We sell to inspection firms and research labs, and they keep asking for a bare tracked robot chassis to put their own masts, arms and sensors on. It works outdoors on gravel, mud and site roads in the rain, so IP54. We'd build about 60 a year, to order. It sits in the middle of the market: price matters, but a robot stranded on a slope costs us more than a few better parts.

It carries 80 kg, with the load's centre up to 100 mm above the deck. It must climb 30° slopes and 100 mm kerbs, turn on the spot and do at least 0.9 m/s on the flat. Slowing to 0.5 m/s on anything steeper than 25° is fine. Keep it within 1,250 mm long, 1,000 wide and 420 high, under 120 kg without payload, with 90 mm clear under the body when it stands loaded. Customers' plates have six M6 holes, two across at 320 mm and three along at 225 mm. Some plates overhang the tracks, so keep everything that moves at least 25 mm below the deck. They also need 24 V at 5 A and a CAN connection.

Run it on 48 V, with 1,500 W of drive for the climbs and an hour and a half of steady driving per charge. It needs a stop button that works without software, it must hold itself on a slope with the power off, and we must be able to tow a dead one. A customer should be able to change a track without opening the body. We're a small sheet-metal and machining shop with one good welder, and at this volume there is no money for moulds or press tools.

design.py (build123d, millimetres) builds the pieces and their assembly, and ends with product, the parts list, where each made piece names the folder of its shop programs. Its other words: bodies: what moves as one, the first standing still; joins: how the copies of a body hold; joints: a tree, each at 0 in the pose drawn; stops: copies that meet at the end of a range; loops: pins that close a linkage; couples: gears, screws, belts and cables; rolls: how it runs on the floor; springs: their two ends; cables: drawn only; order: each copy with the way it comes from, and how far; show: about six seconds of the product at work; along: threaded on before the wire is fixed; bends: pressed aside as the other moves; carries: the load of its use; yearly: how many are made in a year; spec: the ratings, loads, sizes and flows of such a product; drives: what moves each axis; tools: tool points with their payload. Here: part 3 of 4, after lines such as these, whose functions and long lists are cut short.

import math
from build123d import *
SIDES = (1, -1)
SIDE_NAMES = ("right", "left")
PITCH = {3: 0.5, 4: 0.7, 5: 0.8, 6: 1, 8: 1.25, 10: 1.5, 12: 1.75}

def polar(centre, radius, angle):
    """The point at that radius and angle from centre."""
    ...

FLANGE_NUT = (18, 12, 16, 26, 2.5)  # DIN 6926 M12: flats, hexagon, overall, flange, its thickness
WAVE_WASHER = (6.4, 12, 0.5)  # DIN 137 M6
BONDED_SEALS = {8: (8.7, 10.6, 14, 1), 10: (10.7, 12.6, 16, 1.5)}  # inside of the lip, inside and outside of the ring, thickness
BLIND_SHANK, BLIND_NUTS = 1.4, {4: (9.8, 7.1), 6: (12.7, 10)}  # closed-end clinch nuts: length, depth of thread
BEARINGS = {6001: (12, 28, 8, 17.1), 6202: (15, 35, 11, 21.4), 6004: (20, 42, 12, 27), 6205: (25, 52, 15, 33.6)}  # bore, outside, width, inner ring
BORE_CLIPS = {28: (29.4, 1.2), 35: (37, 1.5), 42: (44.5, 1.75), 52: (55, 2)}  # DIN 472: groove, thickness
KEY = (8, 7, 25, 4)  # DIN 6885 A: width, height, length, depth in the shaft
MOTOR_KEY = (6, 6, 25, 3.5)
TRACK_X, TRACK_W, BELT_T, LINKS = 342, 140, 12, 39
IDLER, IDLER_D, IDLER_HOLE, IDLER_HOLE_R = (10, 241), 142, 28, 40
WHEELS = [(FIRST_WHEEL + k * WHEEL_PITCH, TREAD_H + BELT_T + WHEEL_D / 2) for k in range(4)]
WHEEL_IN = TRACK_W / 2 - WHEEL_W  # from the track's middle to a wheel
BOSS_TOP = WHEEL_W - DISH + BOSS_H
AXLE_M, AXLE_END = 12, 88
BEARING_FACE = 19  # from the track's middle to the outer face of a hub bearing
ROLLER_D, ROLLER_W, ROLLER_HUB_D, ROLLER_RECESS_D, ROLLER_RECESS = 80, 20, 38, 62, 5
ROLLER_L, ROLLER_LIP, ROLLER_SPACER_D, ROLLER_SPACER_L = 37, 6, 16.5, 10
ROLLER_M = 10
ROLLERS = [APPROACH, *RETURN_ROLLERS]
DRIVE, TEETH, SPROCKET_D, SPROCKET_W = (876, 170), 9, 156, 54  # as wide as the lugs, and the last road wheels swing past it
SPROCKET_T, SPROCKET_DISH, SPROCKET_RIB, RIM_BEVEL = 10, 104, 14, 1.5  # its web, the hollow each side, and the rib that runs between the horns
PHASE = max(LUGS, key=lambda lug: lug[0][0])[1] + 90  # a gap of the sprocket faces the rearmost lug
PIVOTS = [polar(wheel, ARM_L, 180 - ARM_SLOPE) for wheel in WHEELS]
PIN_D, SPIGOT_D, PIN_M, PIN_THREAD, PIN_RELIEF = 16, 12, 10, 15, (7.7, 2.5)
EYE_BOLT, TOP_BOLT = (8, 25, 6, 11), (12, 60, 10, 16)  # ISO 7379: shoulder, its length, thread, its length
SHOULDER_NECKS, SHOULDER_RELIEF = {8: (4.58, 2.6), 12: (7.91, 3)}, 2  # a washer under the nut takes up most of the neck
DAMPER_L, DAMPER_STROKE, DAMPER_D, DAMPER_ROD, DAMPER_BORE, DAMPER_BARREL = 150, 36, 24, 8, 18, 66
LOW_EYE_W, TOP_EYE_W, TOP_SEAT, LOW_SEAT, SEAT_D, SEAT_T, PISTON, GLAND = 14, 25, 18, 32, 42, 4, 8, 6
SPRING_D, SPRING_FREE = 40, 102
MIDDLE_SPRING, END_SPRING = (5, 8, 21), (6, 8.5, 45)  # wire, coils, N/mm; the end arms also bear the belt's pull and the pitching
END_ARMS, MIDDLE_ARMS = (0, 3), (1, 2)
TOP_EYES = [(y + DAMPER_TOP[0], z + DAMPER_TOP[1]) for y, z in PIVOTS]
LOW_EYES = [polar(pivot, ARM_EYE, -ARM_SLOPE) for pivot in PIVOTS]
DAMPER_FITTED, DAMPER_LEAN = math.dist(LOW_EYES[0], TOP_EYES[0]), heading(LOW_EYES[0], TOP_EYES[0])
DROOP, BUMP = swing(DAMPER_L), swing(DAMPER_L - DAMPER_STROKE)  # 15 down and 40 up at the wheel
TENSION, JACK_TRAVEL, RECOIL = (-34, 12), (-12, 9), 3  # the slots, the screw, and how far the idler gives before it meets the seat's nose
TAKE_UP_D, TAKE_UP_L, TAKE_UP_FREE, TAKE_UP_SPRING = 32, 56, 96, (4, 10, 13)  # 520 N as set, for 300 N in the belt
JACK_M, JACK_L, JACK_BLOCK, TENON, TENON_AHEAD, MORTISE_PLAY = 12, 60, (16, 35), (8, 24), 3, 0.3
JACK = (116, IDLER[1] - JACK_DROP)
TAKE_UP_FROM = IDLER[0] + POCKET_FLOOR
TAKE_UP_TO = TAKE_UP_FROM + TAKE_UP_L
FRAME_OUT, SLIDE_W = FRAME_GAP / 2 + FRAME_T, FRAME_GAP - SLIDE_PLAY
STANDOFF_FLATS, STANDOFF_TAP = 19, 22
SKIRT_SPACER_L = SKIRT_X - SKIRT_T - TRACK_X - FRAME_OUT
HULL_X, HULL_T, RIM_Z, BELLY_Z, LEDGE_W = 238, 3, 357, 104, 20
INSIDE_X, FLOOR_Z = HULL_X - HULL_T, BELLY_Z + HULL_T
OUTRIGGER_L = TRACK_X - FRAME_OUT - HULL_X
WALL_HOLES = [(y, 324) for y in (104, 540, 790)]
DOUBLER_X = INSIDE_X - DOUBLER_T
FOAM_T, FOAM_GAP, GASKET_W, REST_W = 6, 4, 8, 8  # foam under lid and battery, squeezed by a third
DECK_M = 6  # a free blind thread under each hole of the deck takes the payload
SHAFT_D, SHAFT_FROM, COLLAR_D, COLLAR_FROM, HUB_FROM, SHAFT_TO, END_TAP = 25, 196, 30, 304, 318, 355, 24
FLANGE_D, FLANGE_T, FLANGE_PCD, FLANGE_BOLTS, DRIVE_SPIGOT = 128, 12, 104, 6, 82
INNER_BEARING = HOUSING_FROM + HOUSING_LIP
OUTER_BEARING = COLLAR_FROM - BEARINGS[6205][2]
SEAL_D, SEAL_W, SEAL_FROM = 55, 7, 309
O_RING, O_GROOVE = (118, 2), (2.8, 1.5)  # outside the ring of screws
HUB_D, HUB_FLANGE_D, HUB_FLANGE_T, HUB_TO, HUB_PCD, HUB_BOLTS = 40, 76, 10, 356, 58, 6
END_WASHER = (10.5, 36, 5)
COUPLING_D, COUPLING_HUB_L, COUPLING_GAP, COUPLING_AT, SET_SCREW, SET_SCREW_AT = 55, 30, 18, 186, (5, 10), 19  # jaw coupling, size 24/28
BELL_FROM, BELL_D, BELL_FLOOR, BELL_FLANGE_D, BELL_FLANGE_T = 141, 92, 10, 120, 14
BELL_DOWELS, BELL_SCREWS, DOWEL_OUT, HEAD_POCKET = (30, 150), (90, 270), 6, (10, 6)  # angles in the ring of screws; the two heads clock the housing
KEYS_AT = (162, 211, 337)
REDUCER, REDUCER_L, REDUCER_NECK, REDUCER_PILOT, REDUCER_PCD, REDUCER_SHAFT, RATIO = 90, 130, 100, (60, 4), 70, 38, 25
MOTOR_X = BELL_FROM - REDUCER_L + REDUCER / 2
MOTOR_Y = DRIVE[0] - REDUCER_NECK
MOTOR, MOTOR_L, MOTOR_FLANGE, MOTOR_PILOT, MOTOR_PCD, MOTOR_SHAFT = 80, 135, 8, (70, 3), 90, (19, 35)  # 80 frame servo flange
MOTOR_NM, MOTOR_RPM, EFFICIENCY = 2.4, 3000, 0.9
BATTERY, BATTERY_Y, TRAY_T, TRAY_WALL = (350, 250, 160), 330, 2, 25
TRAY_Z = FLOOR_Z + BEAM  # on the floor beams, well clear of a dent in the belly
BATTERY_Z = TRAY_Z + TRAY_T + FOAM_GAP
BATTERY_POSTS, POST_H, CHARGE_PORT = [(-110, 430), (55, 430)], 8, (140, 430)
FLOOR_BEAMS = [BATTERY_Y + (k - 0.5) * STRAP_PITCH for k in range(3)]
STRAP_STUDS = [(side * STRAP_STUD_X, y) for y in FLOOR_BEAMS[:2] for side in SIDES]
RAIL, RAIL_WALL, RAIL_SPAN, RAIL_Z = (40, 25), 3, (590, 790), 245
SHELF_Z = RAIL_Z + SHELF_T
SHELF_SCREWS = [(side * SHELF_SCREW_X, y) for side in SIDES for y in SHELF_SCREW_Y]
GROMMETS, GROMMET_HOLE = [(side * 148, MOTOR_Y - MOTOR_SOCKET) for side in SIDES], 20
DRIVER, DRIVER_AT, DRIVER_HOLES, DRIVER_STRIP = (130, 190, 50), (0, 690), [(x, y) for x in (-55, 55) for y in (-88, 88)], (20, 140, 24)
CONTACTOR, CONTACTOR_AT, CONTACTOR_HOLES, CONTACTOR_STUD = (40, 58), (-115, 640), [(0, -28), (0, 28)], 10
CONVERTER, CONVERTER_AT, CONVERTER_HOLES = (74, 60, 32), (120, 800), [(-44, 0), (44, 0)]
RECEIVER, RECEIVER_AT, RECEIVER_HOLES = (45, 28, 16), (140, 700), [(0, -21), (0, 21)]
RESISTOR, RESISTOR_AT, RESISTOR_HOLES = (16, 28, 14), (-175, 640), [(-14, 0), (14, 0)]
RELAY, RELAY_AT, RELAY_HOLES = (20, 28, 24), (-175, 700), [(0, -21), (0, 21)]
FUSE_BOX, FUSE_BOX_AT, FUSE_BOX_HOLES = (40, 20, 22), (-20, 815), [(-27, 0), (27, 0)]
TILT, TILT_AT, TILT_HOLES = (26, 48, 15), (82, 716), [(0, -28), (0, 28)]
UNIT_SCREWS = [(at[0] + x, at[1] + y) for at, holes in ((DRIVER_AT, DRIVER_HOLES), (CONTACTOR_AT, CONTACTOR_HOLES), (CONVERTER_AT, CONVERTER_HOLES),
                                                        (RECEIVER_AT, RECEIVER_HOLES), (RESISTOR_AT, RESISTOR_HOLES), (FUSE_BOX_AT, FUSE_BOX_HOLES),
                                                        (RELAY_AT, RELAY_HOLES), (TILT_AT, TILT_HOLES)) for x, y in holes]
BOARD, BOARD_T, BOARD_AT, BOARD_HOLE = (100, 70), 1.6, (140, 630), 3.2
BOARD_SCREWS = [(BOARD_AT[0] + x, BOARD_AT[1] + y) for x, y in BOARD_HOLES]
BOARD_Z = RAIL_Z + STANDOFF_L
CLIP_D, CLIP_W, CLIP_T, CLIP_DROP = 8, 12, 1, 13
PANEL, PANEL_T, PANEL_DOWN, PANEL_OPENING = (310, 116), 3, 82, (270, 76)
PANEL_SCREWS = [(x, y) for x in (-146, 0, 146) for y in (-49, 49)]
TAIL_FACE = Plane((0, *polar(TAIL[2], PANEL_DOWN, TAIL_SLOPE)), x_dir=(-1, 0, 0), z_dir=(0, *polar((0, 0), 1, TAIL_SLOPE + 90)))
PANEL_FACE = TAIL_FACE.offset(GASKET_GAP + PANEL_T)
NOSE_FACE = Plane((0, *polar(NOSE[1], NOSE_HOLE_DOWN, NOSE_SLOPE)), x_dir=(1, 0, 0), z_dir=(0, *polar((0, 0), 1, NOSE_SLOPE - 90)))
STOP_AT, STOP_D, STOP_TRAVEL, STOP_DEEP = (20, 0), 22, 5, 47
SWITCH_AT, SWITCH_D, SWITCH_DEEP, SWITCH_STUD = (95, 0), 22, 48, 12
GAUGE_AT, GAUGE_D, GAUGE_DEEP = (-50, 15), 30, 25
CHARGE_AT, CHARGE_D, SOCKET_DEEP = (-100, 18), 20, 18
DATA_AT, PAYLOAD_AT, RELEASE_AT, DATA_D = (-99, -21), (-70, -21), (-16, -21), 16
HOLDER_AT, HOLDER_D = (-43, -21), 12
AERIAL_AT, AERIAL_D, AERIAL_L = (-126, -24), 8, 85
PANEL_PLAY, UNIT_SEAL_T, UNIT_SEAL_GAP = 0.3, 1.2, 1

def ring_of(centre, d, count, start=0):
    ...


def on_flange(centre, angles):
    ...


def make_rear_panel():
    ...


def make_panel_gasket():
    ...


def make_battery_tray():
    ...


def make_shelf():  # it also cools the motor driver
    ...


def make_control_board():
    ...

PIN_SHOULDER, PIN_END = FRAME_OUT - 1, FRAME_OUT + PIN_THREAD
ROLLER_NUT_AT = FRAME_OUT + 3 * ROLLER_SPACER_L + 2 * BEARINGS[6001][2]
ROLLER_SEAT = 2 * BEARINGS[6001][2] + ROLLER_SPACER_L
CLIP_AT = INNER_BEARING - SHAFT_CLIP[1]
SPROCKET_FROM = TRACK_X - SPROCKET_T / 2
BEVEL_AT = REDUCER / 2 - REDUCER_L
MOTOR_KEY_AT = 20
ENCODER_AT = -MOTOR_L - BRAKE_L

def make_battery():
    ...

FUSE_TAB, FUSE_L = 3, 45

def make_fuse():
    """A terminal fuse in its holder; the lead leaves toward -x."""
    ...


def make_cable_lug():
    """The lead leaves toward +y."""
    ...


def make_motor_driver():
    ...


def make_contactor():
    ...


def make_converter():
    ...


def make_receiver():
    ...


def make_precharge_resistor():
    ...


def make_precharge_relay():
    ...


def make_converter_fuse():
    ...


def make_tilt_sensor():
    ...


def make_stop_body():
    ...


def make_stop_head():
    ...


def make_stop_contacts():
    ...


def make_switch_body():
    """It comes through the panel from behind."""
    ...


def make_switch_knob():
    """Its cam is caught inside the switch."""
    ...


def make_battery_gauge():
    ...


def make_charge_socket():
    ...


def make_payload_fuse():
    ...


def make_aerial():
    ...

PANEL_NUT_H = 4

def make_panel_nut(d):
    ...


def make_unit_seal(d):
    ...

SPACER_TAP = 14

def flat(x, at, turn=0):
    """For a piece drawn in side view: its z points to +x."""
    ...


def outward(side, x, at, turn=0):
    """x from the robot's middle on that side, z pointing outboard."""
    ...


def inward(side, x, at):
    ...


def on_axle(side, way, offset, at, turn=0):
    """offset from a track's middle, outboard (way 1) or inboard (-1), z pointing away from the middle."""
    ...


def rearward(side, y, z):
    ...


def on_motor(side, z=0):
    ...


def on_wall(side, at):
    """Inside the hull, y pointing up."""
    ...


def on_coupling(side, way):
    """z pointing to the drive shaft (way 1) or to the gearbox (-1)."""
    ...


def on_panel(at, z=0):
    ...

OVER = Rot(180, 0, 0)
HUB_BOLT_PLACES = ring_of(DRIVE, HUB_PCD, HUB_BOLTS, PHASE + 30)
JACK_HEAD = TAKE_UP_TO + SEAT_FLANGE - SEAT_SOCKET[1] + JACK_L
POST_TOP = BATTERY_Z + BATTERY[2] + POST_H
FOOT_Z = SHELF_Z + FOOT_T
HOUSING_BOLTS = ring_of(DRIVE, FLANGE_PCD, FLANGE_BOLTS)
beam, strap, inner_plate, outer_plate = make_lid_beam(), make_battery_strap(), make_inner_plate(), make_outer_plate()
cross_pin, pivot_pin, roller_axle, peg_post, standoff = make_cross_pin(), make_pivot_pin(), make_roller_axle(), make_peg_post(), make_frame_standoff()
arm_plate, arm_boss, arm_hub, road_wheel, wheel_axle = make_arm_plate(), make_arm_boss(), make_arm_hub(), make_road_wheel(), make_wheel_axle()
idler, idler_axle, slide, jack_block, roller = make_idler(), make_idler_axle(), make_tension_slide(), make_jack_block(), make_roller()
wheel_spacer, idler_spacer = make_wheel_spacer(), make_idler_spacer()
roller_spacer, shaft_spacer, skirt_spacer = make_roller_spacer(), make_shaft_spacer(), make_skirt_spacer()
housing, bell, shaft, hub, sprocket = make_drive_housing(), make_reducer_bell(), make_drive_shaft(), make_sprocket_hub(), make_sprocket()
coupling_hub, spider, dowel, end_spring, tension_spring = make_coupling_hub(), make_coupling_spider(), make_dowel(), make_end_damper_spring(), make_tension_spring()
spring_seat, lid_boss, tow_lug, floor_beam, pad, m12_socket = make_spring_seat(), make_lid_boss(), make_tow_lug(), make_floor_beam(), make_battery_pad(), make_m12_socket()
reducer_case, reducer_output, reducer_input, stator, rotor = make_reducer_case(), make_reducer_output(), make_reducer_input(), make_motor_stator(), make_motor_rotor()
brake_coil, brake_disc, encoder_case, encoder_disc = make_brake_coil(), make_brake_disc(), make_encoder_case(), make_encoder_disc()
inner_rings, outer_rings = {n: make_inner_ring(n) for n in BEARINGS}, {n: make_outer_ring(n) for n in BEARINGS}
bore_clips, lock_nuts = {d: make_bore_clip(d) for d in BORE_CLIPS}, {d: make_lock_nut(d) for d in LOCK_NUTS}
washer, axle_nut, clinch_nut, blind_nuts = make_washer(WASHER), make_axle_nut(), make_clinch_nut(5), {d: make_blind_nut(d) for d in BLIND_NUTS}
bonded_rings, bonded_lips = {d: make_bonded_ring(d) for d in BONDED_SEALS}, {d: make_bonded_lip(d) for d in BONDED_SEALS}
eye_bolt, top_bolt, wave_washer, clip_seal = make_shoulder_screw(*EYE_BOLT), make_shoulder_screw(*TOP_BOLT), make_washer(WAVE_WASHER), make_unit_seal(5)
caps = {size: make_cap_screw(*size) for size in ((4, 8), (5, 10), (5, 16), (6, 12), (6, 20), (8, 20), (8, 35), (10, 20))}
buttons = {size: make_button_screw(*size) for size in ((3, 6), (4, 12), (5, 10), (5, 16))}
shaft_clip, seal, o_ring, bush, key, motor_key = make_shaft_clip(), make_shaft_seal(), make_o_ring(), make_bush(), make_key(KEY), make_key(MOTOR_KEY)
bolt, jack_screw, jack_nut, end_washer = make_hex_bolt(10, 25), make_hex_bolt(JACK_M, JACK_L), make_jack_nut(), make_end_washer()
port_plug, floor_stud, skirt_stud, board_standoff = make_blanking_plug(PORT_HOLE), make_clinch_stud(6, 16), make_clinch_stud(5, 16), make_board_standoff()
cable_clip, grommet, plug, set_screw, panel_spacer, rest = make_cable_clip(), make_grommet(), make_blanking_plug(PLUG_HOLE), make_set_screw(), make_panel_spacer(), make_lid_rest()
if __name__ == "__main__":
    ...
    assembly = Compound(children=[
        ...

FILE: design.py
        *[outward(s, TRACK_X, at) * wheel_axle for s in SIDES for at in WHEELS],  # Wheel axle
        *[on_axle(s, way, BEARING_FACE, at) * wheel_spacer for s in SIDES for at in WHEELS for way in SIDES],  # Wheel spacer
        *[on_axle(s, way, WHEEL_IN, at, -8) * road_wheel for s in SIDES for at in WHEELS for way in SIDES],  # Road wheel
        *[on_axle(s, way, WHEEL_IN + BOSS_TOP, at) * axle_nut for s in SIDES for at in WHEELS for way in SIDES],  # Wheel nut

        *[flat(s * TRACK_X, IDLER) * slide for s in SIDES],  # Tension slide
        *[rearward(s, TAKE_UP_FROM, JACK[1]) * tension_spring for s in SIDES],  # Tension spring
        *[rearward(s, TAKE_UP_TO, JACK[1]) * spring_seat for s in SIDES],  # Spring seat
        *[rearward(s, *JACK) * jack_block for s in SIDES],  # Jack block
        *[rearward(s, JACK_HEAD, JACK[1]) * jack_screw for s in SIDES],  # Jack screw
        *[rearward(s, JACK[0] + JACK_BLOCK[0] / 2, JACK[1]) * jack_nut for s in SIDES],  # Jack nut
        *[on_axle(s, way, BEARING_FACE - BEARINGS[6004][2], IDLER) * outer_rings[6004] for s in SIDES for way in SIDES],  # Idler bearing outer
        *[on_axle(s, way, BEARING_FACE - BEARINGS[6004][2], IDLER) * inner_rings[6004] for s in SIDES for way in SIDES],  # Idler bearing inner
        *[flat(s * TRACK_X + BEARING_FACE, IDLER) * bore_clips[42] for s in SIDES],  # Slide circlip
        *[outward(s, TRACK_X, IDLER) * idler_axle for s in SIDES],  # Idler axle
        *[on_axle(s, way, BEARING_FACE, IDLER) * idler_spacer for s in SIDES for way in SIDES],  # Idler spacer
        *[on_axle(s, way, WHEEL_IN, IDLER) * idler for s in SIDES for way in SIDES],  # Idler
        *[on_axle(s, way, WHEEL_IN + BOSS_TOP, IDLER) * axle_nut for s in SIDES for way in SIDES],  # Idler nut

        *[outward(s, TRACK_X, at) * roller_axle for s in SIDES for at in ROLLERS],  # Roller axle
        *[on_axle(s, way, TRACK_W / 2, at) * roller for s in SIDES for at in ROLLERS for way in SIDES],  # Roller
        *[on_axle(s, way, FRAME_OUT + k * (ROLLER_SEAT + ROLLER_SPACER_L) / 2, at) * roller_spacer for s in SIDES for at in ROLLERS for way in SIDES for k in range(3)],  # Roller spacer
        *[on_axle(s, way, FRAME_OUT + k * ROLLER_SPACER_L + (k - 1) * BEARINGS[6001][2], at) * outer_rings[6001] for s in SIDES for at in ROLLERS for way in SIDES for k in (2, 1)],  # Roller bearing outer
        *[on_axle(s, way, FRAME_OUT + k * ROLLER_SPACER_L + (k - 1) * BEARINGS[6001][2], at) * inner_rings[6001] for s in SIDES for at in ROLLERS for way in SIDES for k in (2, 1)],  # Roller bearing inner
        *[on_axle(s, way, FRAME_OUT + ROLLER_SPACER_L - BORE_CLIPS[28][1], at) * bore_clips[28] for s in SIDES for at in ROLLERS for way in SIDES],  # Roller circlip
        *[on_axle(s, way, ROLLER_NUT_AT, at) * lock_nuts[ROLLER_M] for s in SIDES for at in ROLLERS for way in SIDES],  # Roller nut

        *[outward(s, 0, DRIVE) * housing for s in SIDES],  # Drive housing
        *[outward(s, HULL_X + O_GROOVE[1] / 2, DRIVE) * o_ring for s in SIDES],  # Housing O-ring
        *[outward(s, HULL_X + FLANGE_T, at) * bonded_rings[8] for s in SIDES for at in HOUSING_BOLTS],  # Housing seal ring
        *[outward(s, HULL_X + FLANGE_T, at) * bonded_lips[8] for s in SIDES for at in HOUSING_BOLTS],  # Housing seal lip
        *[outward(s, HULL_X + FLANGE_T + BONDED_SEALS[8][3], at) * caps[8, 35] for s in SIDES for at in HOUSING_BOLTS],  # Housing screw
        *[outward(s, x, DRIVE) * outer_rings[6205] for s in SIDES for x in (OUTER_BEARING, INNER_BEARING)],  # Drive bearing outer
        *[outward(s, x, DRIVE) * inner_rings[6205] for s in SIDES for x in (OUTER_BEARING, INNER_BEARING)],  # Drive bearing inner
        *[outward(s, INNER_BEARING + BEARINGS[6205][2], DRIVE) * shaft_spacer for s in SIDES],  # Shaft spacer
        *[outward(s, COLLAR_FROM, DRIVE) * bore_clips[52] for s in SIDES],  # Housing circlip
        *[outward(s, SEAL_FROM, DRIVE) * seal for s in SIDES],  # Shaft seal
        *[outward(s, 0, DRIVE, PHASE) * shaft for s in SIDES],  # Drive shaft
        *[outward(s, CLIP_AT, DRIVE) * shaft_clip for s in SIDES],  # Shaft circlip
        *[outward(s, x, DRIVE, PHASE) * Pos(SHAFT_D / 2 - KEY[3], 0) * key for s in SIDES for x in KEYS_AT],  # Drive key
        *[on_coupling(s, way) * coupling_hub for s in SIDES for way in SIDES],  # Coupling hub
        *[on_coupling(s, 1) * spider for s in SIDES],  # Coupling spider
        *[on_coupling(s, way) * Pos(-SHAFT_D / 2 - SET_SCREW[1], 0, SET_SCREW_AT) * Rot(0, -90, 0) * set_screw for s in SIDES for way in SIDES],  # Set screw
        *[outward(s, 0, DRIVE, PHASE) * hub for s in SIDES],  # Sprocket hub
        *[flat(s * TRACK_X, DRIVE, PHASE) * sprocket for s in SIDES],  # Sprocket
        *[outward(s, SPROCKET_FROM + SPROCKET_T, at) * caps[8, 20] for s in SIDES for at in HUB_BOLT_PLACES],  # Sprocket screw
        *[outward(s, HUB_TO, DRIVE) * end_washer for s in SIDES],  # End washer
        *[outward(s, HUB_TO + END_WASHER[2], DRIVE) * bolt for s in SIDES],  # End bolt
        *[outward(s, 0, DRIVE, 180 * (s < 0)) * bell for s in SIDES],  # Reducer bell
        *[inward(s, DOUBLER_X + DOWEL_OUT, at) * dowel for s in SIDES for at in on_flange(DRIVE, BELL_DOWELS)],  # Bell dowel
        *[outward(s, HULL_X, at) * caps[5, 16] for s in SIDES for at in on_flange(DRIVE, BELL_SCREWS)],  # Bell screw
        *[outward(s, BELL_FROM + BELL_FLOOR, at) * caps[6, 20] for s in SIDES for at in ring_of(DRIVE, REDUCER_PCD, 4, 45)],  # Reducer screw
        *[outward(s, BELL_FROM, DRIVE) * reducer_case for s in SIDES],  # Reducer case
        *[outward(s, BELL_FROM, DRIVE, PHASE) * reducer_output for s in SIDES],  # Reducer output
        *[on_motor(s) * reducer_input for s in SIDES],  # Reducer input
        *[on_motor(s) * stator for s in SIDES],  # Motor stator
        *[on_motor(s) * rotor for s in SIDES],  # Motor rotor
        *[on_motor(s, MOTOR_KEY_AT) * Pos(MOTOR_SHAFT[0] / 2 - MOTOR_KEY[3], 0) * motor_key for s in SIDES],  # Motor key
        *[on_motor(s, -MOTOR_FLANGE) * Pos(*at) * OVER * caps[6, 20] for s in SIDES for at in ring_of((0, 0), MOTOR_PCD, 4, 45)],  # Motor screw
        *[on_motor(s, -MOTOR_L) * brake_coil for s in SIDES],  # Brake coil
        *[on_motor(s, -MOTOR_L) * brake_disc for s in SIDES],  # Brake disc
        *[on_motor(s, ENCODER_AT) * encoder_case for s in SIDES],  # Encoder case
        *[on_motor(s, ENCODER_AT) * encoder_disc for s in SIDES],  # Encoder disc

        Pos(0, BATTERY_Y, TRAY_Z) * make_battery_tray(),  # Battery tray-1
        *[Pos(0, y, BATTERY_Z - FOAM_GAP / 2) * pad for y in FLOOR_BEAMS[:2]],  # Battery pad
        Pos(0, BATTERY_Y, BATTERY_Z) * make_battery(),  # Battery-1
        *[Pos(0, y, TRAY_Z + TRAY_T) * strap for y in FLOOR_BEAMS[:2]],  # Battery strap
        *[Pos(*at, TRAY_Z + 2 * TRAY_T) * lock_nuts[6] for at in STRAP_STUDS],  # Strap nut
        Pos(*BATTERY_POSTS[0], POST_TOP) * make_fuse(),  # Main fuse-1
        Pos(*BATTERY_POSTS[1], POST_TOP) * make_cable_lug(),  # Cable lug-1
        *[Pos(*at, POST_TOP + FUSE_TAB) * wave_washer for at in BATTERY_POSTS],  # Terminal washer
        *[Pos(*at, POST_TOP + FUSE_TAB + WAVE_WASHER[2]) * caps[6, 12] for at in BATTERY_POSTS],  # Terminal screw
        Pos(0, 0, RAIL_Z) * make_shelf(),  # Shelf-1
        *[Pos(*at, SHELF_Z) * caps[5, 10] for at in SHELF_SCREWS],  # Shelf screw
        *[Pos(*at, RAIL_Z) * grommet for at in GROMMETS],  # Grommet
        Pos(*DRIVER_AT, SHELF_Z) * make_motor_driver(),  # Motor driver-1
        Pos(*CONTACTOR_AT, SHELF_Z) * make_contactor(),  # Contactor-1
        Pos(*CONVERTER_AT, SHELF_Z) * make_converter(),  # Converter-1
        Pos(*RECEIVER_AT, SHELF_Z) * make_receiver(),  # Receiver-1
        Pos(*RESISTOR_AT, SHELF_Z) * make_precharge_resistor(),  # Precharge resistor-1
        Pos(*RELAY_AT, SHELF_Z) * make_precharge_relay(),  # Precharge relay-1
        Pos(*FUSE_BOX_AT, SHELF_Z) * make_converter_fuse(),  # Converter fuse-1
        Pos(*TILT_AT, SHELF_Z) * make_tilt_sensor(),  # Tilt sensor-1

        *[Pos(*at, FOOT_Z) * caps[4, 8] for at in UNIT_SCREWS],  # Unit screw
        *[Pos(*at, RAIL_Z) * board_standoff for at in BOARD_SCREWS],  # Board standoff
        Pos(*BOARD_AT, BOARD_Z) * make_control_board(),  # Control board-1
        *[Pos(*at, BOARD_Z + BOARD_T) * buttons[3, 6] for at in BOARD_SCREWS],  # Board screw
        *[on_wall(s, at) * cable_clip for s in SIDES for at in WALL_HOLES[1:]],  # Cable clip
        *[outward(s, HULL_X, at) * clip_seal for s in SIDES for at in WALL_HOLES[1:]],  # Clip seal
        *[outward(s, HULL_X + UNIT_SEAL_GAP, at) * buttons[5, 16] for s in SIDES for at in WALL_HOLES[1:]],  # Clip screw
        *[inward(s, INSIDE_X - 2 * CLIP_T, at) * lock_nuts[5] for s in SIDES for at in WALL_HOLES[1:]],  # Clip nut

        TAIL_FACE.location * make_panel_gasket(),  # Panel gasket-1
        *[TAIL_FACE.location * Pos(*at) * panel_spacer for at in PANEL_SCREWS],  # Panel spacer
        PANEL_FACE.location * make_rear_panel(),  # Rear panel-1
        *[on_panel(at) * buttons[4, 12] for at in PANEL_SCREWS],  # Panel screw
        on_panel(STOP_AT, UNIT_SEAL_GAP) * make_stop_body(),  # Stop body-1
        on_panel(STOP_AT, UNIT_SEAL_GAP) * make_stop_head(),  # Stop head-1
        on_panel(STOP_AT, UNIT_SEAL_GAP) * make_stop_contacts(),  # Stop contacts-1
        on_panel(STOP_AT) * make_unit_seal(STOP_D),  # Stop seal-1
        on_panel(STOP_AT, -PANEL_T) * OVER * make_panel_nut(STOP_D),  # Stop nut-1
        on_panel(SWITCH_AT, -UNIT_SEAL_GAP) * make_switch_body(),  # Main switch-1
        on_panel(SWITCH_AT, -UNIT_SEAL_GAP) * make_switch_knob(),  # Switch knob-1
        on_panel(SWITCH_AT, -PANEL_T) * OVER * make_unit_seal(SWITCH_D),  # Switch seal-1
        on_panel(SWITCH_AT) * make_panel_nut(SWITCH_D),  # Switch nut-1
        on_panel(GAUGE_AT, UNIT_SEAL_GAP) * make_battery_gauge(),  # Battery gauge-1
        on_panel(GAUGE_AT) * make_unit_seal(GAUGE_D),  # Gauge seal-1
        on_panel(GAUGE_AT, -PANEL_T) * OVER * make_panel_nut(GAUGE_D),  # Gauge nut-1
        on_panel(CHARGE_AT, UNIT_SEAL_GAP) * make_charge_socket(),  # Charge socket-1
        on_panel(CHARGE_AT) * make_unit_seal(CHARGE_D),  # Charge seal-1
        on_panel(CHARGE_AT, -PANEL_T) * OVER * make_panel_nut(CHARGE_D),  # Charge nut-1
        on_panel(DATA_AT, UNIT_SEAL_GAP) * m12_socket,  # Data socket-1
        on_panel(DATA_AT) * make_unit_seal(DATA_D),  # Data seal-1
        on_panel(DATA_AT, -PANEL_T) * OVER * make_panel_nut(DATA_D),  # Data nut-1
        on_panel(PAYLOAD_AT, UNIT_SEAL_GAP) * m12_socket,  # Payload socket-1
        on_panel(PAYLOAD_AT) * make_unit_seal(DATA_D),  # Payload seal-1
        on_panel(PAYLOAD_AT, -PANEL_T) * OVER * make_panel_nut(DATA_D),  # Payload nut-1
        on_panel(HOLDER_AT, UNIT_SEAL_GAP) * make_payload_fuse(),  # Payload fuse-1
        on_panel(HOLDER_AT) * make_unit_seal(HOLDER_D),  # Holder seal-1
        on_panel(HOLDER_AT, -PANEL_T) * OVER * make_panel_nut(HOLDER_D),  # Holder nut-1
        on_panel(RELEASE_AT, UNIT_SEAL_GAP) * m12_socket,  # Release socket-1
        on_panel(RELEASE_AT) * make_unit_seal(DATA_D),  # Release seal-1
        on_panel(RELEASE_AT, -PANEL_T) * OVER * make_panel_nut(DATA_D),  # Release nut-1
        on_panel(AERIAL_AT, UNIT_SEAL_GAP) * make_aerial(),  # Aerial-1
        on_panel(AERIAL_AT) * make_unit_seal(AERIAL_D),  # Aerial seal-1
        on_panel(AERIAL_AT, -PANEL_T) * OVER * make_panel_nut(AERIAL_D),  # Aerial nut-1
    ])


# ---------------------------------------------------------------- product

UP, DOWN, ACROSS, REAR, FRONT = [0, 0, 1], [0, 0, -1], [1, 0, 0], [0, 1, 0], [0, -1, 0]
BEHIND, INSIDE = list(PANEL_FACE.z_dir), list(-PANEL_FACE.z_dir)
LEAN = [0, *polar((0, 0), 1, DAMPER_LEAN)]
SHEET, BAR, PROFILE = "aluminium 5052-H32", "aluminium 6061-T6", "aluminium 6063-T6"
WELDING_STEEL, TURNING_STEEL, SHAFT_STEEL, PIN_STEEL = "structural steel S355", "free-cutting steel 11SMnPb30", "steel C45", "stainless steel 420"
GREY, BLACK, ANODISED, ZINC, DARK = "#444446 paint", "#29292b paint", "#29292b anodised aluminium", "zinc steel", "blackened steel"


def lot(name, k=0, count=1):
    """The k-th set of count copies of a piece."""
    return [f"{name}-{k * count + i + 1}" for i in range(count)]


def one(name, k=0):
    return lot(name, k)[0]


def lots(k, count, *names):
    return [copy for name in names for copy in lot(name, k, count)]


def made(material, finish, *names, **more):
    return {name: {"folder": name.lower().replace(" ", "_"), "material": material, "finish": finish, **more} for name in names}


def bought(sold_as, *names, **more):
    return {name: {"bought": sold_as, **more} for name in names}


def thread(male, d, z0, z1, at=(0, 0), pitch=None):
    return {"male": male, "d": d, "pitch": pitch or PITCH[d], "from": [*at, z0], "to": [*at, z1]}


def panel_unit(sold_as, name, short, d, pitch, span, grams, finish):
    """A unit of the rear panel, with the nut and the sealing ring that it comes with."""
    return {**bought(sold_as, name, material="brass" if finish == "nickel" else "pa6", finish=finish, grams=grams, threads=[thread(True, d, *span, pitch=pitch)]),
            **bought(sold_as, f"{short} nut", material="brass", finish="nickel", grams=4, threads=[thread(False, d, 0, PANEL_NUT_H, pitch=pitch)]),
            **bought(sold_as, f"{short} seal", material="rubber EPDM", finish="black rubber", grams=0.3)}


def blind_nuts_of(d, name, grams):
    return bought(f"blind self-clinching nut M{d}, closed end", name, material="steel", finish=ZINC, grams=grams, threads=[thread(False, d, -BLIND_SHANK, BLIND_NUTS[d][1] - BLIND_SHANK)])


def sealed_bearing(number, name, inner_grams, outer_grams):
    inside, outside, width, _ = BEARINGS[number]
    sold_as = f"ball bearing {number}-2RS C3, {inside} x {outside} x {width}, with two lip seals, greased for life"
    return {**bought(sold_as, f"{name} bearing inner", material="steel", finish="steel", grams=inner_grams),
            **bought(sold_as, f"{name} bearing outer", material="steel", finish="steel", grams=outer_grams)}


def shock_absorber(parts, spring, grams):
    sold_as = (f"coil-over shock absorber {DAMPER_L} mm, stroke {DAMPER_STROKE}, bushed eyes 12 and 8, spring {spring[2]} N/mm of free length {SPRING_FREE}, "
               "with progressive cellular bump stop, 1.2 kN at 14 mm")
    return {**bought(sold_as, parts[0], material="aluminium", finish=BLACK, grams=110), **bought(sold_as, parts[1], material="steel", finish="chrome", grams=80),
            **bought(sold_as, parts[2], material="spring steel", finish=BLACK, grams=grams), **bought(sold_as, parts[3], material="rubber", finish="black rubber", grams=7)}


def bonded_seal(d, name, grams):
    inside, _, outside, t = BONDED_SEALS[d]
    sold_as = f"bonded seal M{d}, {inside} x {outside} x {t}, nitrile, 400 bar"
    return {**bought(sold_as, f"{name} ring", material=ZINC, finish=ZINC, grams=grams), **bought(sold_as, f"{name} lip", material="rubber NBR", finish="black rubber", grams=0.05)}


def shoulder_screw(name, shoulder, length, m, tail, grams):
    return bought(f"shoulder screw {shoulder} x {length}, M{m}, ISO 7379, 12.9", name, material="alloy steel 12.9", finish=DARK, grams=grams, threads=[thread(True, m, -SHOULDER_NECKS[shoulder][1], -tail)])


MIDDLE_DAMPER, END_DAMPER = ("Damper body", "Damper rod", "Damper spring", "Bump stop"), ("End damper body", "End damper rod", "End damper spring", "End bump stop")
COUPLING = "flexible jaw coupling 24/28, steel hubs bored 25 with keyways, spider 64 Shore D, 75 N m, 150 N m peak"
GEARBOX = "right-angle planetary gearbox, size 90, 25:1, 110 N m, keyed 25 mm shaft"
SERVO = "brushless servo motor 48 V 750 W 20 A, 3000 rpm, 2.4 N m, 80 mm flange, with Hall sensors, winding thermistor, 2500-line encoder and 24 V 4 N m spring brake"
STOP = "latching mushroom emergency stop for a 22 mm hole, 2 NC, 10 A, IP65"
SWITCH = "battery main switch 48 V 100 A, rotary, with detent"
MOTOR_TAPS = [{"male": False, "d": 6, "pitch": PITCH[6], "from": [-REDUCER_NECK, y, z], "to": [16 - REDUCER_NECK, y, z]} for y, z in ring_of((0, BEVEL_AT), MOTOR_PCD, 4, 45)]

pieces = {
    **made(SHEET, GREY, "Hull tub", "Hull wall", "Doubler", "Lid", "Deck plate", "Rear panel", "Tow lug"),
    **made(PROFILE, GREY, "Lid ledge", "Lid rest", "Cross tube", "Outrigger", "Shelf rail", "Lid beam", "Lid boss", "Floor beam"),
    **made(SHEET, BLACK, "Right skirt", "Left skirt"),
    **made(SHEET, "aluminium", "Battery tray", "Battery strap", "Shelf"),
    **made("foam", "black rubber", "Lid gasket", "Panel gasket", "Battery pad"),
    **made(BAR, ANODISED, "Inner plate", "Outer plate", "Road wheel", "Idler", "Sprocket"),
    **made(BAR, "aluminium", "Roller", "Drive housing", "Reducer bell"),
    **made(BAR, ANODISED, "Tension slide", "Wheel spacer", "Idler spacer", "Peg post", "Spring seat"),
    **made(WELDING_STEEL, BLACK, "Arm plate", "Arm boss", "Arm hub"),
    **made(WELDING_STEEL, ZINC, "End washer"),
    **made(PIN_STEEL, "stainless steel", "Cross pin"),
    **made(SHAFT_STEEL, ZINC, "Roller axle", "Wheel axle", "Idler axle", "Sprocket hub", "Jack block"),
    **made(PIN_STEEL, "stainless steel", "Pivot pin", threads=[thread(True, PIN_M, way * (PIN_SHOULDER + PIN_RELIEF[1]), way * PIN_END) for way in SIDES]),
    **made(BAR, ANODISED, "Frame standoff", threads=[thread(False, PIN_M, 0, STANDOFF_TAP), thread(False, PIN_M, OUTRIGGER_L, OUTRIGGER_L - STANDOFF_TAP)]),
    **made("alloy steel 42CrMo4", DARK, "Drive shaft"),
    **made(TURNING_STEEL, ZINC, "Roller spacer", "Shaft spacer"),
    **made(TURNING_STEEL, ZINC, "Damper spacer", folder="roller_spacer"),
    **made("FR4", "green", "Control board"),

    **bought("endless rubber track 140 x 60 x 39, corded, with drive lugs", "Track", material="rubber NR", finish="#232324 rubber", grams=6000),
    **shock_absorber(MIDDLE_DAMPER, MIDDLE_SPRING, 150),
    **shock_absorber(END_DAMPER, END_SPRING, 220),
    **bought(f"compression spring {TAKE_UP_SPRING[0]} x {TAKE_UP_D}, {TAKE_UP_SPRING[2]} N/mm, free length {TAKE_UP_FREE}, ground ends, powder coated", "Tension spring",
             material="spring steel", finish=BLACK, grams=90),
    **bought(COUPLING, "Coupling hub", material="steel", finish=DARK, grams=490,
             threads=[{"male": False, "d": SET_SCREW[0], "pitch": PITCH[SET_SCREW[0]], "from": [-COUPLING_D / 2, 0, SET_SCREW_AT], "to": [-SHAFT_D / 2, 0, SET_SCREW_AT]}]),
    **bought(COUPLING, "Coupling spider", material="TPU", finish="green plastic", grams=17),
    **bought(GEARBOX, "Reducer case", material="aluminium", finish="aluminium", grams=2500, threads=[thread(False, 6, 0, -15, at) for at in ring_of((0, 0), REDUCER_PCD, 4, 45)] + MOTOR_TAPS),
    **bought(GEARBOX, "Reducer output", material="steel", finish="steel", grams=1000),
    **bought(GEARBOX, "Reducer input", material="steel", finish="steel", grams=350),
    **bought(SERVO, "Motor stator", material="aluminium", finish=BLACK, grams=1700),
    **bought(SERVO, "Motor rotor", material="steel", finish="steel", grams=800),
    **bought(SERVO, "Brake coil", material="steel", finish=ZINC, grams=550),
    **bought(SERVO, "Brake disc", material="steel", finish=DARK, grams=70),
    **bought(SERVO, "Encoder case", material="pa6", finish="black plastic", grams=50),
    **bought(SERVO, "Encoder disc", material="aluminium", finish="aluminium", grams=10),
    **bought("lithium battery pack 48 V 30 Ah in a rigid case with two handles, with protection circuit and thermistor", "Battery", material="ABS", finish="blue plastic", grams=12000,
             threads=[thread(False, 6, BATTERY[2] + POST_H, BATTERY[2] + POST_H - 14, (x, y - BATTERY_Y)) for x, y in BATTERY_POSTS]),
    **bought("terminal fuse 58 V 60 A in its holder", "Main fuse", material="copper", finish="red plastic", grams=60),
    **bought("tubular cable lug 10 mm2, M6", "Cable lug", material="copper", finish="copper", grams=10),
    **bought("dual brushless motor driver 48 V 2 x 50 A, CAN, Hall, encoder, thermistor and enable inputs", "Motor driver", material="aluminium", finish=BLACK, grams=1200),
    **bought("sealed contactor 100 A, coil 24 V 4 W", "Contactor", material="pa6", finish="black plastic", grams=190),
    **bought("DC converter 48 V to 24 V 10 A, short-circuit proof", "Converter", material="aluminium", finish="aluminium", grams=280),
    **bought("blade fuse 58 V 7.5 A in a screw-down holder", "Converter fuse", material="pa6", finish="black plastic", grams=18),
    **bought("tilt sensor with gyro, 2 axes, 24 V, CAN", "Tilt sensor", material="ABS", finish="black plastic", grams=20),
    **bought("radio receiver 2.4 GHz, 9 channels, 5 V, with failsafe", "Receiver", material="ABS", finish="black plastic", grams=20),
    **bought("aluminium-clad resistor 120 ohm 25 W", "Precharge resistor", material="aluminium", finish="brass", grams=15),
    **bought("relay in a screw-down case, coil 24 V 1 W, contact 60 V 2 A DC", "Precharge relay", material="pa6", finish="black plastic", grams=30),
    **panel_unit(STOP, "Stop body", "Stop", STOP_D, 1.5, (-13, -0.5), 14, "yellow plastic"),
    **bought(STOP, "Stop head", material="pa6", finish="red plastic", grams=14),
    **bought(STOP, "Stop contacts", material="pa6", finish="grey plastic", grams=28),
    **panel_unit(SWITCH, "Main switch", "Switch", SWITCH_D, 1.5, (-0.5, 12), 130, "black plastic"),
    **bought(SWITCH, "Switch knob", material="pa6", finish="red plastic", grams=10),
    **panel_unit("battery gauge 48 V, round, sealed", "Battery gauge", "Gauge", GAUGE_D, 1.5, (-15, 0), 30, "black plastic"),
    **panel_unit("charge socket 2 poles, 60 V 20 A, sealed, female contacts", "Charge socket", "Charge", CHARGE_D, 1, (-15, 0), 25, "nickel"),
    **panel_unit("data socket M12, A-coded, 5 poles, 60 V 4 A, IP67", "Data socket", "Data", DATA_D, 1.5, (-15, 0), 21, "nickel"),
    **panel_unit("power socket M12, T-coded, 63 V 12 A, IP67", "Payload socket", "Payload", DATA_D, 1.5, (-15, 0), 21, "nickel"),
    **panel_unit("panel fuse holder, IP67, with fuse 5 x 20, 6.3 A", "Payload fuse", "Holder", HOLDER_D, 1, (-15, 0), 8, "black plastic"),
    **panel_unit("socket M12, B-coded, 4 poles, 60 V 4 A, IP67", "Release socket", "Release", DATA_D, 1.5, (-15, 0), 21, "nickel"),
    **panel_unit("2.4 GHz elbow aerial with bulkhead stud", "Aerial", "Aerial", AERIAL_D, 0.75, (-15, 0), 15, "black plastic"),

    **sealed_bearing(6001, "Roller", 9, 13),
    **sealed_bearing(6202, "Wheel", 18, 27),
    **sealed_bearing(6004, "Idler", 28, 41),
    **sealed_bearing(6205, "Drive", 53, 75),
    **{name: {"bought": f"bore circlip DIN 472 {seat} x {BORE_CLIPS[seat][1]}", "material": "spring steel", "finish": DARK, "flexible": True}
       for name, seat in (("Roller circlip", 28), ("Hub circlip", 35), ("Slide circlip", 42), ("Housing circlip", 52))},
    **bought("shaft circlip DIN 471 25 x 1.2", "Shaft circlip", material="spring steel", finish=DARK, flexible=True),
    **bought("rotary shaft seal 30 x 55 x 7, type AS, nbr", "Shaft seal", material="rubber NBR", finish="black rubber", grams=20),
    **bought(f"ORING {O_RING[0]}x{O_RING[1]}", "Housing O-ring"),
    **bought("flanged plain bush 16 x 18 x 12, flange 24, bronze with PTFE", "Arm bush", material="bronze", finish="bronze", grams=7),
    **bought("parallel key DIN 6885 A 8 x 7 x 25", "Drive key", material="steel", finish="steel", grams=10),
    **bought("parallel key DIN 6885 A 6 x 6 x 25", "Motor key", material="steel", finish="steel", grams=7),
    **shoulder_screw("Eye bolt", *EYE_BOLT, 17),
    **shoulder_screw("Damper bolt", *TOP_BOLT, 76),
    **bonded_seal(10, "Frame seal", 0.9),
    **bonded_seal(8, "Housing seal", 0.5),
    **bought("sealing washer 5 x 9 x 1.2, EPDM", "Clip seal", material="rubber EPDM", finish="black rubber", grams=0.1),
    **bought("hexagon standoff M5 x 70, tapped both ends", "Skirt spacer", material="steel", finish=DARK, grams=26,
             threads=[thread(False, 5, 0, SPACER_TAP), thread(False, 5, SKIRT_SPACER_L, SKIRT_SPACER_L - SPACER_TAP)]),
    **bought("nylon-insert flange nut DIN 6926 M12, class 8", "Wheel nut", "Idler nut", material="steel", finish=ZINC, grams=24, threads=[thread(False, AXLE_M, 0, FLANGE_NUT[2])]),
    **bought("small washer ISO 7092 M12, 13 x 20 x 2", "Head washer", material="steel", finish=ZINC, grams=3),
    **bought("aluminium round spacer M4 x 2, plain, outside 8", "Panel spacer", material="aluminium", finish="aluminium", grams=0.2),
    **bought("nylon P-clip 8 x 12", "Cable clip", material="pa6", finish="black plastic", grams=1),
    **bought("rubber grommet for a 20 mm hole, 4 mm panel", "Grommet", material="rubber", finish="black rubber", grams=3),
    **bought("sealing rubber plug for a 6 mm hole, 3 mm panel", "Wall plug", "Nose plug", material="rubber", finish="black rubber", grams=0.3),
    **bought("sealing rubber plug for a 10 mm hole, 3 mm panel", "Port plug", material="rubber", finish="black rubber", grams=0.7),
    **blind_nuts_of(DECK_M, "Deck nut", 4),
    **blind_nuts_of(4, "Panel nut", 1.5),
    **bought("CLINCH M5", "Rail nut"),
    **bought("STUD M6x16", "Floor stud"),
    **bought("STUD M5x16", "Skirt stud"),
    **bought("STANDOFF M3x12", "Board standoff"),
    **bought("ISO2338 6x16", "Bell dowel"),
    **bought("ISO7380 M5x10", "Skirt screw", finish=DARK),
    **bought("ISO7380 M5x16", "Lid screw", "Clip screw", finish=DARK),
    **bought("ISO7380 M4x12", "Panel screw", finish=DARK),
    **bought("ISO7380 M3x6", "Board screw"),
    **bought("ISO4762 M4x8", "Unit screw"),
    **bought("ISO4762 M5x10", "Shelf screw"),
    **bought("ISO4762 M5x16", "Bell screw"),
    **bought("ISO4762 M6x12", "Terminal screw"),
    **bought("ISO4762 M6x20", "Motor screw", "Reducer screw"),
    **bought("ISO4762 M8x20", "Sprocket screw"),
    **bought("ISO4026 M5x10", "Set screw"),
    **bought("ISO4762 M8x35", "Housing screw"),
    **bought("ISO4762 M10x20", "Frame screw"),
    **bought("ISO4017 M10x25", "Standoff bolt", "End bolt"),
    **bought("ISO4017 M12x60", "Jack screw"),
    **bought("ISO4035 M12", "Jack nut"),
    **bought("ISO7040 M5", "Clip nut"),
    **bought("ISO7040 M6", "Eye nut", "Strap nut"),
    **bought("ISO7040 M10", "Pivot nut", "Damper nut", "Roller nut"),
    **bought("ISO7089 M6", "Eye washer"),
    **bought("ISO7089 M5", "Lid shim"),
    **bought("ISO7089 M10", "Damper washer"),
    **bought("DIN137 M6", "Terminal washer"),
}

bodies = {"hull": ["Hull tub-1"], "stop button": ["Stop head-1"], "switch knob": ["Switch knob-1"]}
joints, joins, stops, loops, couples, springs, bends, drives, order = [], [], [], [], [], [], [], [], []


def joint(name, kind, on, copies, at, axis=ACROSS, **more):
    """A body of these copies, and the joint of the same name that carries it."""
    bodies[name] = copies
    joints.append({"name": name, "type": kind, "on": on, "moves": name, "at": list(at), "axis": axis, **more})


def join(kind, firsts, seconds):
    """Joins the copies in pairs; a shorter list is dealt out evenly."""
    count = max(len(firsts), len(seconds))
    joins.extend([firsts[k * len(firsts) // count], seconds[k * len(seconds) // count], kind] for k in range(count))


def put(copies, way=None, travel=40):
    copies = [copies] if isinstance(copies, str) else copies
    return {"put": copies, "from": way, "travel": travel} if way else {"put": copies}


def lower(copies, *moves):
    """Goes down into the open hull and on to its place; the moves are given from the place outward."""
    return {"put": copies, "path": [*[list(move) for move in moves], [0, 0, RIM_Z - BELLY_Z + 20]]}


def group(name, *steps):
    order.append({"group": name, "steps": list(steps)})
    return "@" + name


def bearing_pair(name, k):
    """The outer and the inner of two bearings, each with both its rings."""
    return [[one(f"{name} bearing outer", 2 * k + i), one(f"{name} bearing inner", 2 * k + i)] for i in range(2)]


def axle_steps(name, k, clip, out, back, mouth):
    """Two bearings are pressed on a live axle by their inner rings; the set slides into its bore, and a circlip shuts it in."""
    outer, inner = bearing_pair(name, k)
    axle = group(f"{name.lower()} axle {k + 1}", put(one(f"{name} axle", k)), put(inner, back, 90), put(outer, out, 90))
    return [put(axle, mouth, 130), put(clip, mouth, 80)]


def wheel_steps(name, wheel, k, way, outer):
    """One of the two wheels that are clamped on a live axle. The inner nut is set with thread locker, so that the outer one comes off alone."""
    return [put(one(part, 2 * k + (not outer)), way, 80) for part in (f"{name} spacer", wheel, f"{name} nut")]


# Hull and lid are TIG welded: tub, ledges, bosses, lugs, doublers and tubes all round, so that they are tight; rails, rests and beams in stitches.
# The welding jig holds tubes and outriggers in place.
# Clinch parts go into drilled holes in bare metal, and their threads are masked for the coat.
# Screws in tapped holes are set with medium thread locker, save the battery's terminals; M8 and M10 are tightened to 20 N m.
join("weld", ["Hull tub-1"], lot("Hull wall", 0, 2) + lot("Floor beam", 0, 3) + lot("Tow lug", 0, 2))
for part, count in (("Doubler", 2), ("Lid ledge", 2), ("Lid boss", 8), ("Shelf rail", 2), ("Outrigger", 4)):
    join("weld", lot("Hull wall", 0, 2), lot(part, 0, count))
for member in lot("Cross tube", 0, 2) + lot("Floor beam", 0, 3):
    join("weld", [member], lot("Hull wall", 0, 2))
join("weld", lot("Lid ledge", 0, 2), lot("Lid rest", 0, 2))
join("weld", ["Lid-1"], lot("Lid beam", 0, 5))
join("press", lot("Shelf rail", 0, 2), lot("Rail nut", 0, 4))
join("press", ["Hull tub-1"], lot("Panel nut", 0, 6))
join("press", lot("Floor beam", 0, 2), lot("Floor stud", 0, 4))
join("press", ["Lid-1"], lot("Deck nut", 0, 6))
join("press", lot("Outer plate", 0, 2), lot("Skirt stud", 0, 10))
join("press", ["Shelf-1"], lot("Board standoff", 0, 4))
join("snap", lot("Hull wall", 0, 2), lot("Wall plug", 0, 2))
join("snap", lot("Hull wall", 0, 2), lot("Port plug", 0, 4))
join("snap", ["Hull tub-1"], lot("Nose plug", 0, 2))
join("snap", ["Shelf-1"], lot("Grommet", 0, 2))
# Arms are MIG welded, then bored
join("weld", lot("Arm boss", 0, 8), lot("Arm plate", 0, 16))
join("weld", lot("Arm hub", 0, 8), lot("Arm plate", 0, 16))
join("press", lot("Arm boss", 0, 8), lot("Arm bush", 0, 16))
join("press", lot("Reducer bell", 0, 2), lot("Bell dowel", 0, 4))
# Of each bearing, only the ring that turns is pressed
join("press", lot("Roller", 0, 12), lot("Roller bearing outer", 0, 24))
join("press", lot("Drive housing", 0, 2), lot("Shaft seal", 0, 2))
join("press", lot("Wheel axle", 0, 8), lot("Wheel bearing inner", 0, 16))
join("press", lot("Idler axle", 0, 2), lot("Idler bearing inner", 0, 4))
join("press", lot("Drive shaft", 0, 2), lot("Drive bearing inner", 0, 4))
# The foam is self-adhesive
join("glue", ["Hull tub-1"], ["Lid gasket-1", "Panel gasket-1"])
join("glue", ["Battery tray-1"], lot("Battery pad", 0, 2))
# The deck is bonded to the lid all over, and the payload's screws clamp both
join("glue", ["Lid-1"], ["Deck plate-1"])

floor_beams = [group(f"floor beam {k + 1}", put(one("Floor beam", k)), put(lot("Floor stud", k, 2), DOWN)) for k in range(2)] + [one("Floor beam", 2)]
order += [put("Hull tub-1"), put(lot("Tow lug", 0, 2), BEHIND), *[put(unit, UP, 270) for unit in floor_beams], put(lot("Panel nut", 0, 6), INSIDE)]
for n, s in enumerate(SIDES):
    out, back = [s, 0, 0], [-s, 0, 0]
    hull_side = group(f"{SIDE_NAMES[n]} wall", put(one("Hull wall", n)), *[put(one(part, n), back) for part in ("Doubler", "Shelf rail", "Lid ledge")],
                      put(lot("Lid boss", n, 4), back), put(one("Lid rest", n), UP))
    order.append(put(hull_side, out, 60))
order.append(put(lot("Cross tube", 0, 2), ACROSS, 800))
for n, s in enumerate(SIDES):
    out, back = [s, 0, 0], [-s, 0, 0]
    order.append(put(lot("Outrigger", n, 2), out, 160))
for n, s in enumerate(SIDES):
    out, back = [s, 0, 0], [-s, 0, 0]
    order += [lower(lot("Rail nut", n, 2), (0, 0, -15), (-40 * s, 0, 0)), put(lot("Wall plug", n) + lot("Port plug", n, 2), out, 20),
              put(lot("Cable clip", n, 2), back), put(lot("Clip seal", n, 2), out), put(lot("Clip screw", n, 2), out), put(lot("Clip nut", n, 2), back)]
order.append(put(lot("Nose plug", 0, 2), list(NOSE_FACE.z_dir), 20))

after_frames = []  # the geared motors would stand in the way of the frames' bolts
for n, (s, side) in enumerate(zip(SIDES, SIDE_NAMES)):
    out, back, x, belt = [s, 0, 0], [-s, 0, 0], s * TRACK_X, one("Track", n)
    keys, drive = lot("Drive key", n, 3), f"{side} sprocket"

    def rolls_with(name, copy):
        couples.append({"follows": name, "drive": drive, "between": [copy, one("Sprocket", n)], "belt": belt})

    # Drive
    joint(drive, "hinge", "hull", lots(n, 1, "Drive shaft", "Sprocket", "Sprocket hub", "Shaft spacer", "Shaft circlip", "Coupling spider", "End washer", "End bolt", "Reducer output")
          + keys + lots(n, 2, "Drive bearing inner", "Coupling hub", "Set screw") + lot("Sprocket screw", n, HUB_BOLTS), (x, *DRIVE))
    joint(f"{side} rotor", "hinge", "hull", lots(n, 1, "Motor rotor", "Reducer input", "Motor key", "Brake disc", "Encoder disc"), (s * MOTOR_X, MOTOR_Y, DRIVE[1]), REAR)
    couples.append({"follows": f"{side} rotor", "drive": drive, "ratio": s * RATIO, "between": lots(n, 1, "Reducer input", "Reducer output"), "unit": True})
    rated = MOTOR_NM * RATIO * EFFICIENCY
    drives.append({"joint": drive, "by": lots(n, 1, "Motor stator", "Motor rotor"), "rated": rated, "peak": 2 * rated, "speed": MOTOR_RPM * 6 / RATIO, "brake": True})
    (outer, inner), key_way, screw_way = bearing_pair("Drive", n), [0, *polar((0, 0), 1, PHASE)], [0, *polar((0, 0), -1, PHASE)]
    spindle = group(f"{side} drive shaft", put(one("Drive shaft", n)), *[put(unit, back, 120) for unit in (outer, one("Shaft spacer", n), inner)], put(one("Shaft circlip", n), back, 50))
    final_drive = group(f"{side} final drive", put(one("Drive housing", n)), put(spindle, out, 140), put(one("Housing circlip", n), out, 60), put(one("Shaft seal", n), out, 60),
                        put(one("Housing O-ring", n), back, 60), put(keys[1:], key_way, 70), put(one("Coupling hub", 2 * n), back), put(one("Set screw", 2 * n), screw_way, 60))
    motor = group(f"{side} motor", put(lots(n, 1, "Motor stator", "Motor rotor", "Brake coil", "Brake disc", "Encoder case", "Encoder disc")), put(one("Motor key", n), out, 20))
    bell = group(f"{side} bell", put(one("Reducer bell", n)), put(lot("Bell dowel", n, 2), out))
    geared = group(f"{side} geared motor", put(lots(n, 1, "Reducer case", "Reducer output", "Reducer input")), put(keys[0], key_way, 60),
                   put(one("Coupling hub", 2 * n + 1), out, 60), put(one("Set screw", 2 * n + 1), screw_way, 60), put(one("Coupling spider", n), out),
                   put(bell, out, 90), put(lot("Reducer screw", n, 4), out, 110), put(motor, FRONT, 50), put(lot("Motor screw", n, 4), FRONT, 160))
    wheel = group(f"{side} sprocket wheel", put(one("Sprocket hub", n)), put(one("Sprocket", n), out), put(lot("Sprocket screw", n, HUB_BOLTS), out))
    # The geared motor hangs on its dowels, and two screws hold it while the final drive goes in from outside
    after_frames += [lower([geared], (-8 * s, 0, 0), (0, 0, 100), (-30 * s, 0, 0), (0, -20, 0)), put(lot("Bell screw", n, 2), out, 130), put(final_drive, out, 260),
                     put(lots(n, FLANGE_BOLTS, "Housing seal ring", "Housing seal lip"), out, 130), put(lot("Housing screw", n, FLANGE_BOLTS), out, 130),
                     put(wheel, out, 70), put(one("End washer", n), out), put(one("End bolt", n), out)]

    # Arms, dampers and road wheels
    arms, inner_wheels, outer_wheels = [], [], []
    for i, (pivot, axle, low, top) in enumerate(zip(PIVOTS, WHEELS, LOW_EYES, TOP_EYES)):
        k, arm, damper, rod = 4 * n + i, f"{side} arm {i + 1}", f"{side} damper {i + 1}", f"{side} damper rod {i + 1}"
        parts, pair = (END_DAMPER, END_ARMS) if i in END_ARMS else (MIDDLE_DAMPER, MIDDLE_ARMS)
        barrel_copy, rod_copy, spring_copy, rubber = lots(2 * n + pair.index(i), 1, *parts)
        joint(arm, "hinge", "hull", lots(k, 1, "Arm boss", "Arm hub", "Hub circlip", "Eye bolt", "Eye washer", "Eye nut") + lots(k, 2, "Arm plate", "Arm bush", "Wheel bearing outer"),
              (x, *pivot), range=[DROOP, BUMP], holds_by="load")  # it swings as the ground pushes it against the damper's spring
        joint(f"{side} road wheel {i + 1}", "hinge", arm, lot("Wheel axle", k) + lots(k, 2, "Road wheel", "Wheel spacer", "Wheel bearing inner", "Wheel nut"), (x, *axle))
        joint(damper, "hinge", "hull", [barrel_copy, spring_copy], (x, *top))
        joint(rod, "slide", damper, [rod_copy, rubber], (x, *low), LEAN)
        loops.append({"between": [rod, arm], "at": [x, *low], "axis": ACROSS})
        springs.append({"copy": spring_copy, "from": [damper, [x, *polar(top, -TOP_SEAT, DAMPER_LEAN)]], "to": [rod, [x, *polar(low, LOW_SEAT, DAMPER_LEAN)]]})
        stops += [{"joint": arm, "at": end, "between": [rod_copy, barrel_copy]} for end in (DROOP, BUMP)]
        bends += [[belt, copy] for copy in lot("Road wheel", k, 2)]
        rolls_with(f"{side} road wheel {i + 1}", one("Road wheel", 2 * k))
        weldment = group(f"{arm} weldment", put(one("Arm plate", 2 * k + 1)), put(lots(k, 1, "Arm boss", "Arm hub"), out), put(one("Arm plate", 2 * k), out))
        arms.append(group(arm, put(weldment), put(one("Arm bush", 2 * k), out), put(one("Arm bush", 2 * k + 1), back),
                          *axle_steps("Wheel", k, one("Hub circlip", k), out, back, out),
                          put([barrel_copy, rod_copy, spring_copy, rubber], LEAN), put(one("Eye bolt", k), out, 50),
                          put(one("Eye washer", k), back), put(one("Eye nut", k), back)))
        inner_wheels += wheel_steps("Wheel", "Road wheel", k, back, False)
        outer_wheels += wheel_steps("Wheel", "Road wheel", k, out, True)

    # Idler and tensioner. With the payload on board the spring is set to its drawn length, for 300 N in the belt. All wheels at full bump free 34 mm of belt:
    # the idler follows by 19 mm, and 150 N are left. Under reverse pull it gives 3 mm and stands on the seat's nose.
    tension, jack = f"{side} tensioner", f"{side} jack screw"
    joint(jack, "screw", "hull", lots(n, 1, "Jack screw", "Spring seat"), (x, *JACK), REAR, pitch=PITCH[JACK_M], range=[360 * end / PITCH[JACK_M] for end in JACK_TRAVEL],
          holds_by=lots(n, 1, "Jack screw", "Jack nut"), after={tension: JACK_TRAVEL[0]})
    joint(tension, "slide", "hull", lots(n, 1, "Tension slide", "Slide circlip", "Tension spring") + lot("Idler bearing outer", n, 2), (x, *IDLER), REAR,
          range=[TENSION[0], RECOIL], holds_by="load")  # the belt's pull balances the spring
    joint(f"{side} idler", "hinge", tension, lot("Idler axle", n) + lots(n, 2, "Idler", "Idler spacer", "Idler bearing inner", "Idler nut"), (x, *IDLER))
    springs.append({"copy": one("Tension spring", n), "from": [tension, [x, TAKE_UP_FROM, JACK[1]]], "to": [jack, [x, TAKE_UP_TO, JACK[1]]]})
    stops += [{"joint": tension, "at": end, "between": lots(n, 1, "Tension slide", other)} for end, other in ((TENSION[0], "Inner plate"), (RECOIL, "Spring seat"))]
    bends += [[belt, copy] for copy in lot("Idler", n, 2)]
    rolls_with(f"{side} idler", one("Idler", 2 * n))
    jack_group = group(f"{side} jack", put(one("Jack screw", n)), put(one("Jack nut", n), FRONT, 50), put(one("Jack block", n), FRONT, 50))
    slide_group = group(f"{side} slide", put(one("Tension slide", n)), *axle_steps("Idler", n, one("Slide circlip", n), out, back, ACROSS),
                        put(one("Tension spring", n), REAR, 60), put(one("Spring seat", n), REAR, 60), put(jack_group, REAR))
    inner_wheels += wheel_steps("Idler", "Idler", n, back, False)
    outer_wheels += wheel_steps("Idler", "Idler", n, out, True)

    # Rollers
    for i, (at, place) in enumerate(zip(ROLLERS, ("approach", "front return", "rear return"))):
        for j, (way, half) in enumerate(zip(SIDES, ("outer", "inner"))):
            k, name, away, home = 6 * n + 2 * i + j, f"{side} {half} {place} roller", [s * way, 0, 0], [-s * way, 0, 0]
            spacers = lot("Roller spacer", k, 3)
            joint(name, "hinge", "hull", lots(k, 1, "Roller", "Roller circlip") + lot("Roller bearing outer", k, 2), (x + s * way * (TRACK_W - ROLLER_W) / 2, *at))
            rolls_with(name, one("Roller", k))
            deep, near = bearing_pair("Roller", k)
            unit = group(name, put(one("Roller", k)), *[put(copies, home, 60) for copies in (deep, spacers[1], near)], put(one("Roller circlip", k), home, 20))
            (outer_wheels, inner_wheels)[j].extend([put(spacers[0], away, 70), put(unit, away, 70), put(spacers[2], away), put(one("Roller nut", k), away)])

    # The side frame is stacked on the bench, then slid onto the cross tubes
    plate = group(f"{side} outer plate", put(one("Outer plate", n)), put(lot("Skirt stud", n, 5), back))
    frame = group(f"{side} frame", put(one("Inner plate", n)), put(lot("Cross pin", n) + lots(n, 3, "Pivot pin", "Roller axle") + lot("Peg post", n, 2), out, 80),
                  put(lot("Frame standoff", n, 6), back), put(lot("Frame screw", n, 3), out), *[put(lot("Head washer", 2 * n + k, 4), back) for k in range(2)], put(lot("Damper bolt", n, 4), back, 90),
                  put(lot("Damper spacer", 2 * n + 1, 4), out, 80), *[put(unit, out, 120) for unit in (*arms, slide_group, lot("Damper spacer", 2 * n, 4), plate)],
                  put(lot("Damper washer", n, 4), out), put(lot("Pivot nut", n, 3) + lot("Damper nut", n, 4), out), *inner_wheels)
    order += [put(frame, out, 160), *[lower(copies, (-65 * s, 0, 0), (0, -45, 0)) for copies in (lots(n, 6, "Frame seal ring", "Frame seal lip"), lot("Standoff bolt", n, 6))]]
    # With the screw backed off and the idler's axle strapped back to the front peg, the endless belt is pushed on from the side and flexed over the sprocket:
    after_frames += [{"put": [belt], "in_place": "wound"}, *outer_wheels, put(lot("Skirt spacer", n, 5), out), put(one(f"{side.capitalize()} skirt"), out),
                     put(lot("Skirt screw", n, 4), out)]
order += after_frames

# Electrics, then the lid
joint("stop button", "slide", "hull", ["Stop head-1"], on_panel(STOP_AT).position, INSIDE, range=[0, STOP_TRAVEL], holds_by=["Stop head-1", "Stop body-1"])
joint("switch knob", "hinge", "hull", ["Switch knob-1"], on_panel(SWITCH_AT).position, BEHIND, holds_by=["Switch knob-1", "Main switch-1"])
shelf = group("shelf", put("Shelf-1"), put(lot("Board standoff", 0, 4), DOWN), put(lot("Grommet", 0, 2), UP),
              put(lots(0, 1, "Motor driver", "Contactor", "Converter", "Receiver", "Precharge resistor", "Precharge relay", "Converter fuse", "Tilt sensor", "Control board"), UP),
              put(lot("Unit screw", 0, len(UNIT_SCREWS)), UP, 80), put(lot("Board screw", 0, 4), UP))
FROM_BEHIND = ("Stop", "Gauge", "Charge", "Data", "Payload", "Holder", "Release", "Aerial")
panel = group("rear panel", put("Rear panel-1"), put([f"{unit} seal-1" for unit in FROM_BEHIND], BEHIND), put("Switch seal-1", INSIDE),
              put(["Stop body-1", "Stop head-1"], BEHIND), put(["Main switch-1", "Switch knob-1"], INSIDE, 50),
              put(lots(0, 1, "Battery gauge", "Charge socket", "Data socket", "Payload socket", "Payload fuse", "Release socket", "Aerial"), BEHIND),
              put([f"{unit} nut-1" for unit in FROM_BEHIND], INSIDE), put("Switch nut-1", BEHIND, 50), put("Stop contacts-1", INSIDE))
lid = group("lid", put("Lid-1"), put(lot("Lid beam", 0, 5), DOWN), put(lot("Deck nut", 0, 6), DOWN), put("Deck plate-1", UP))
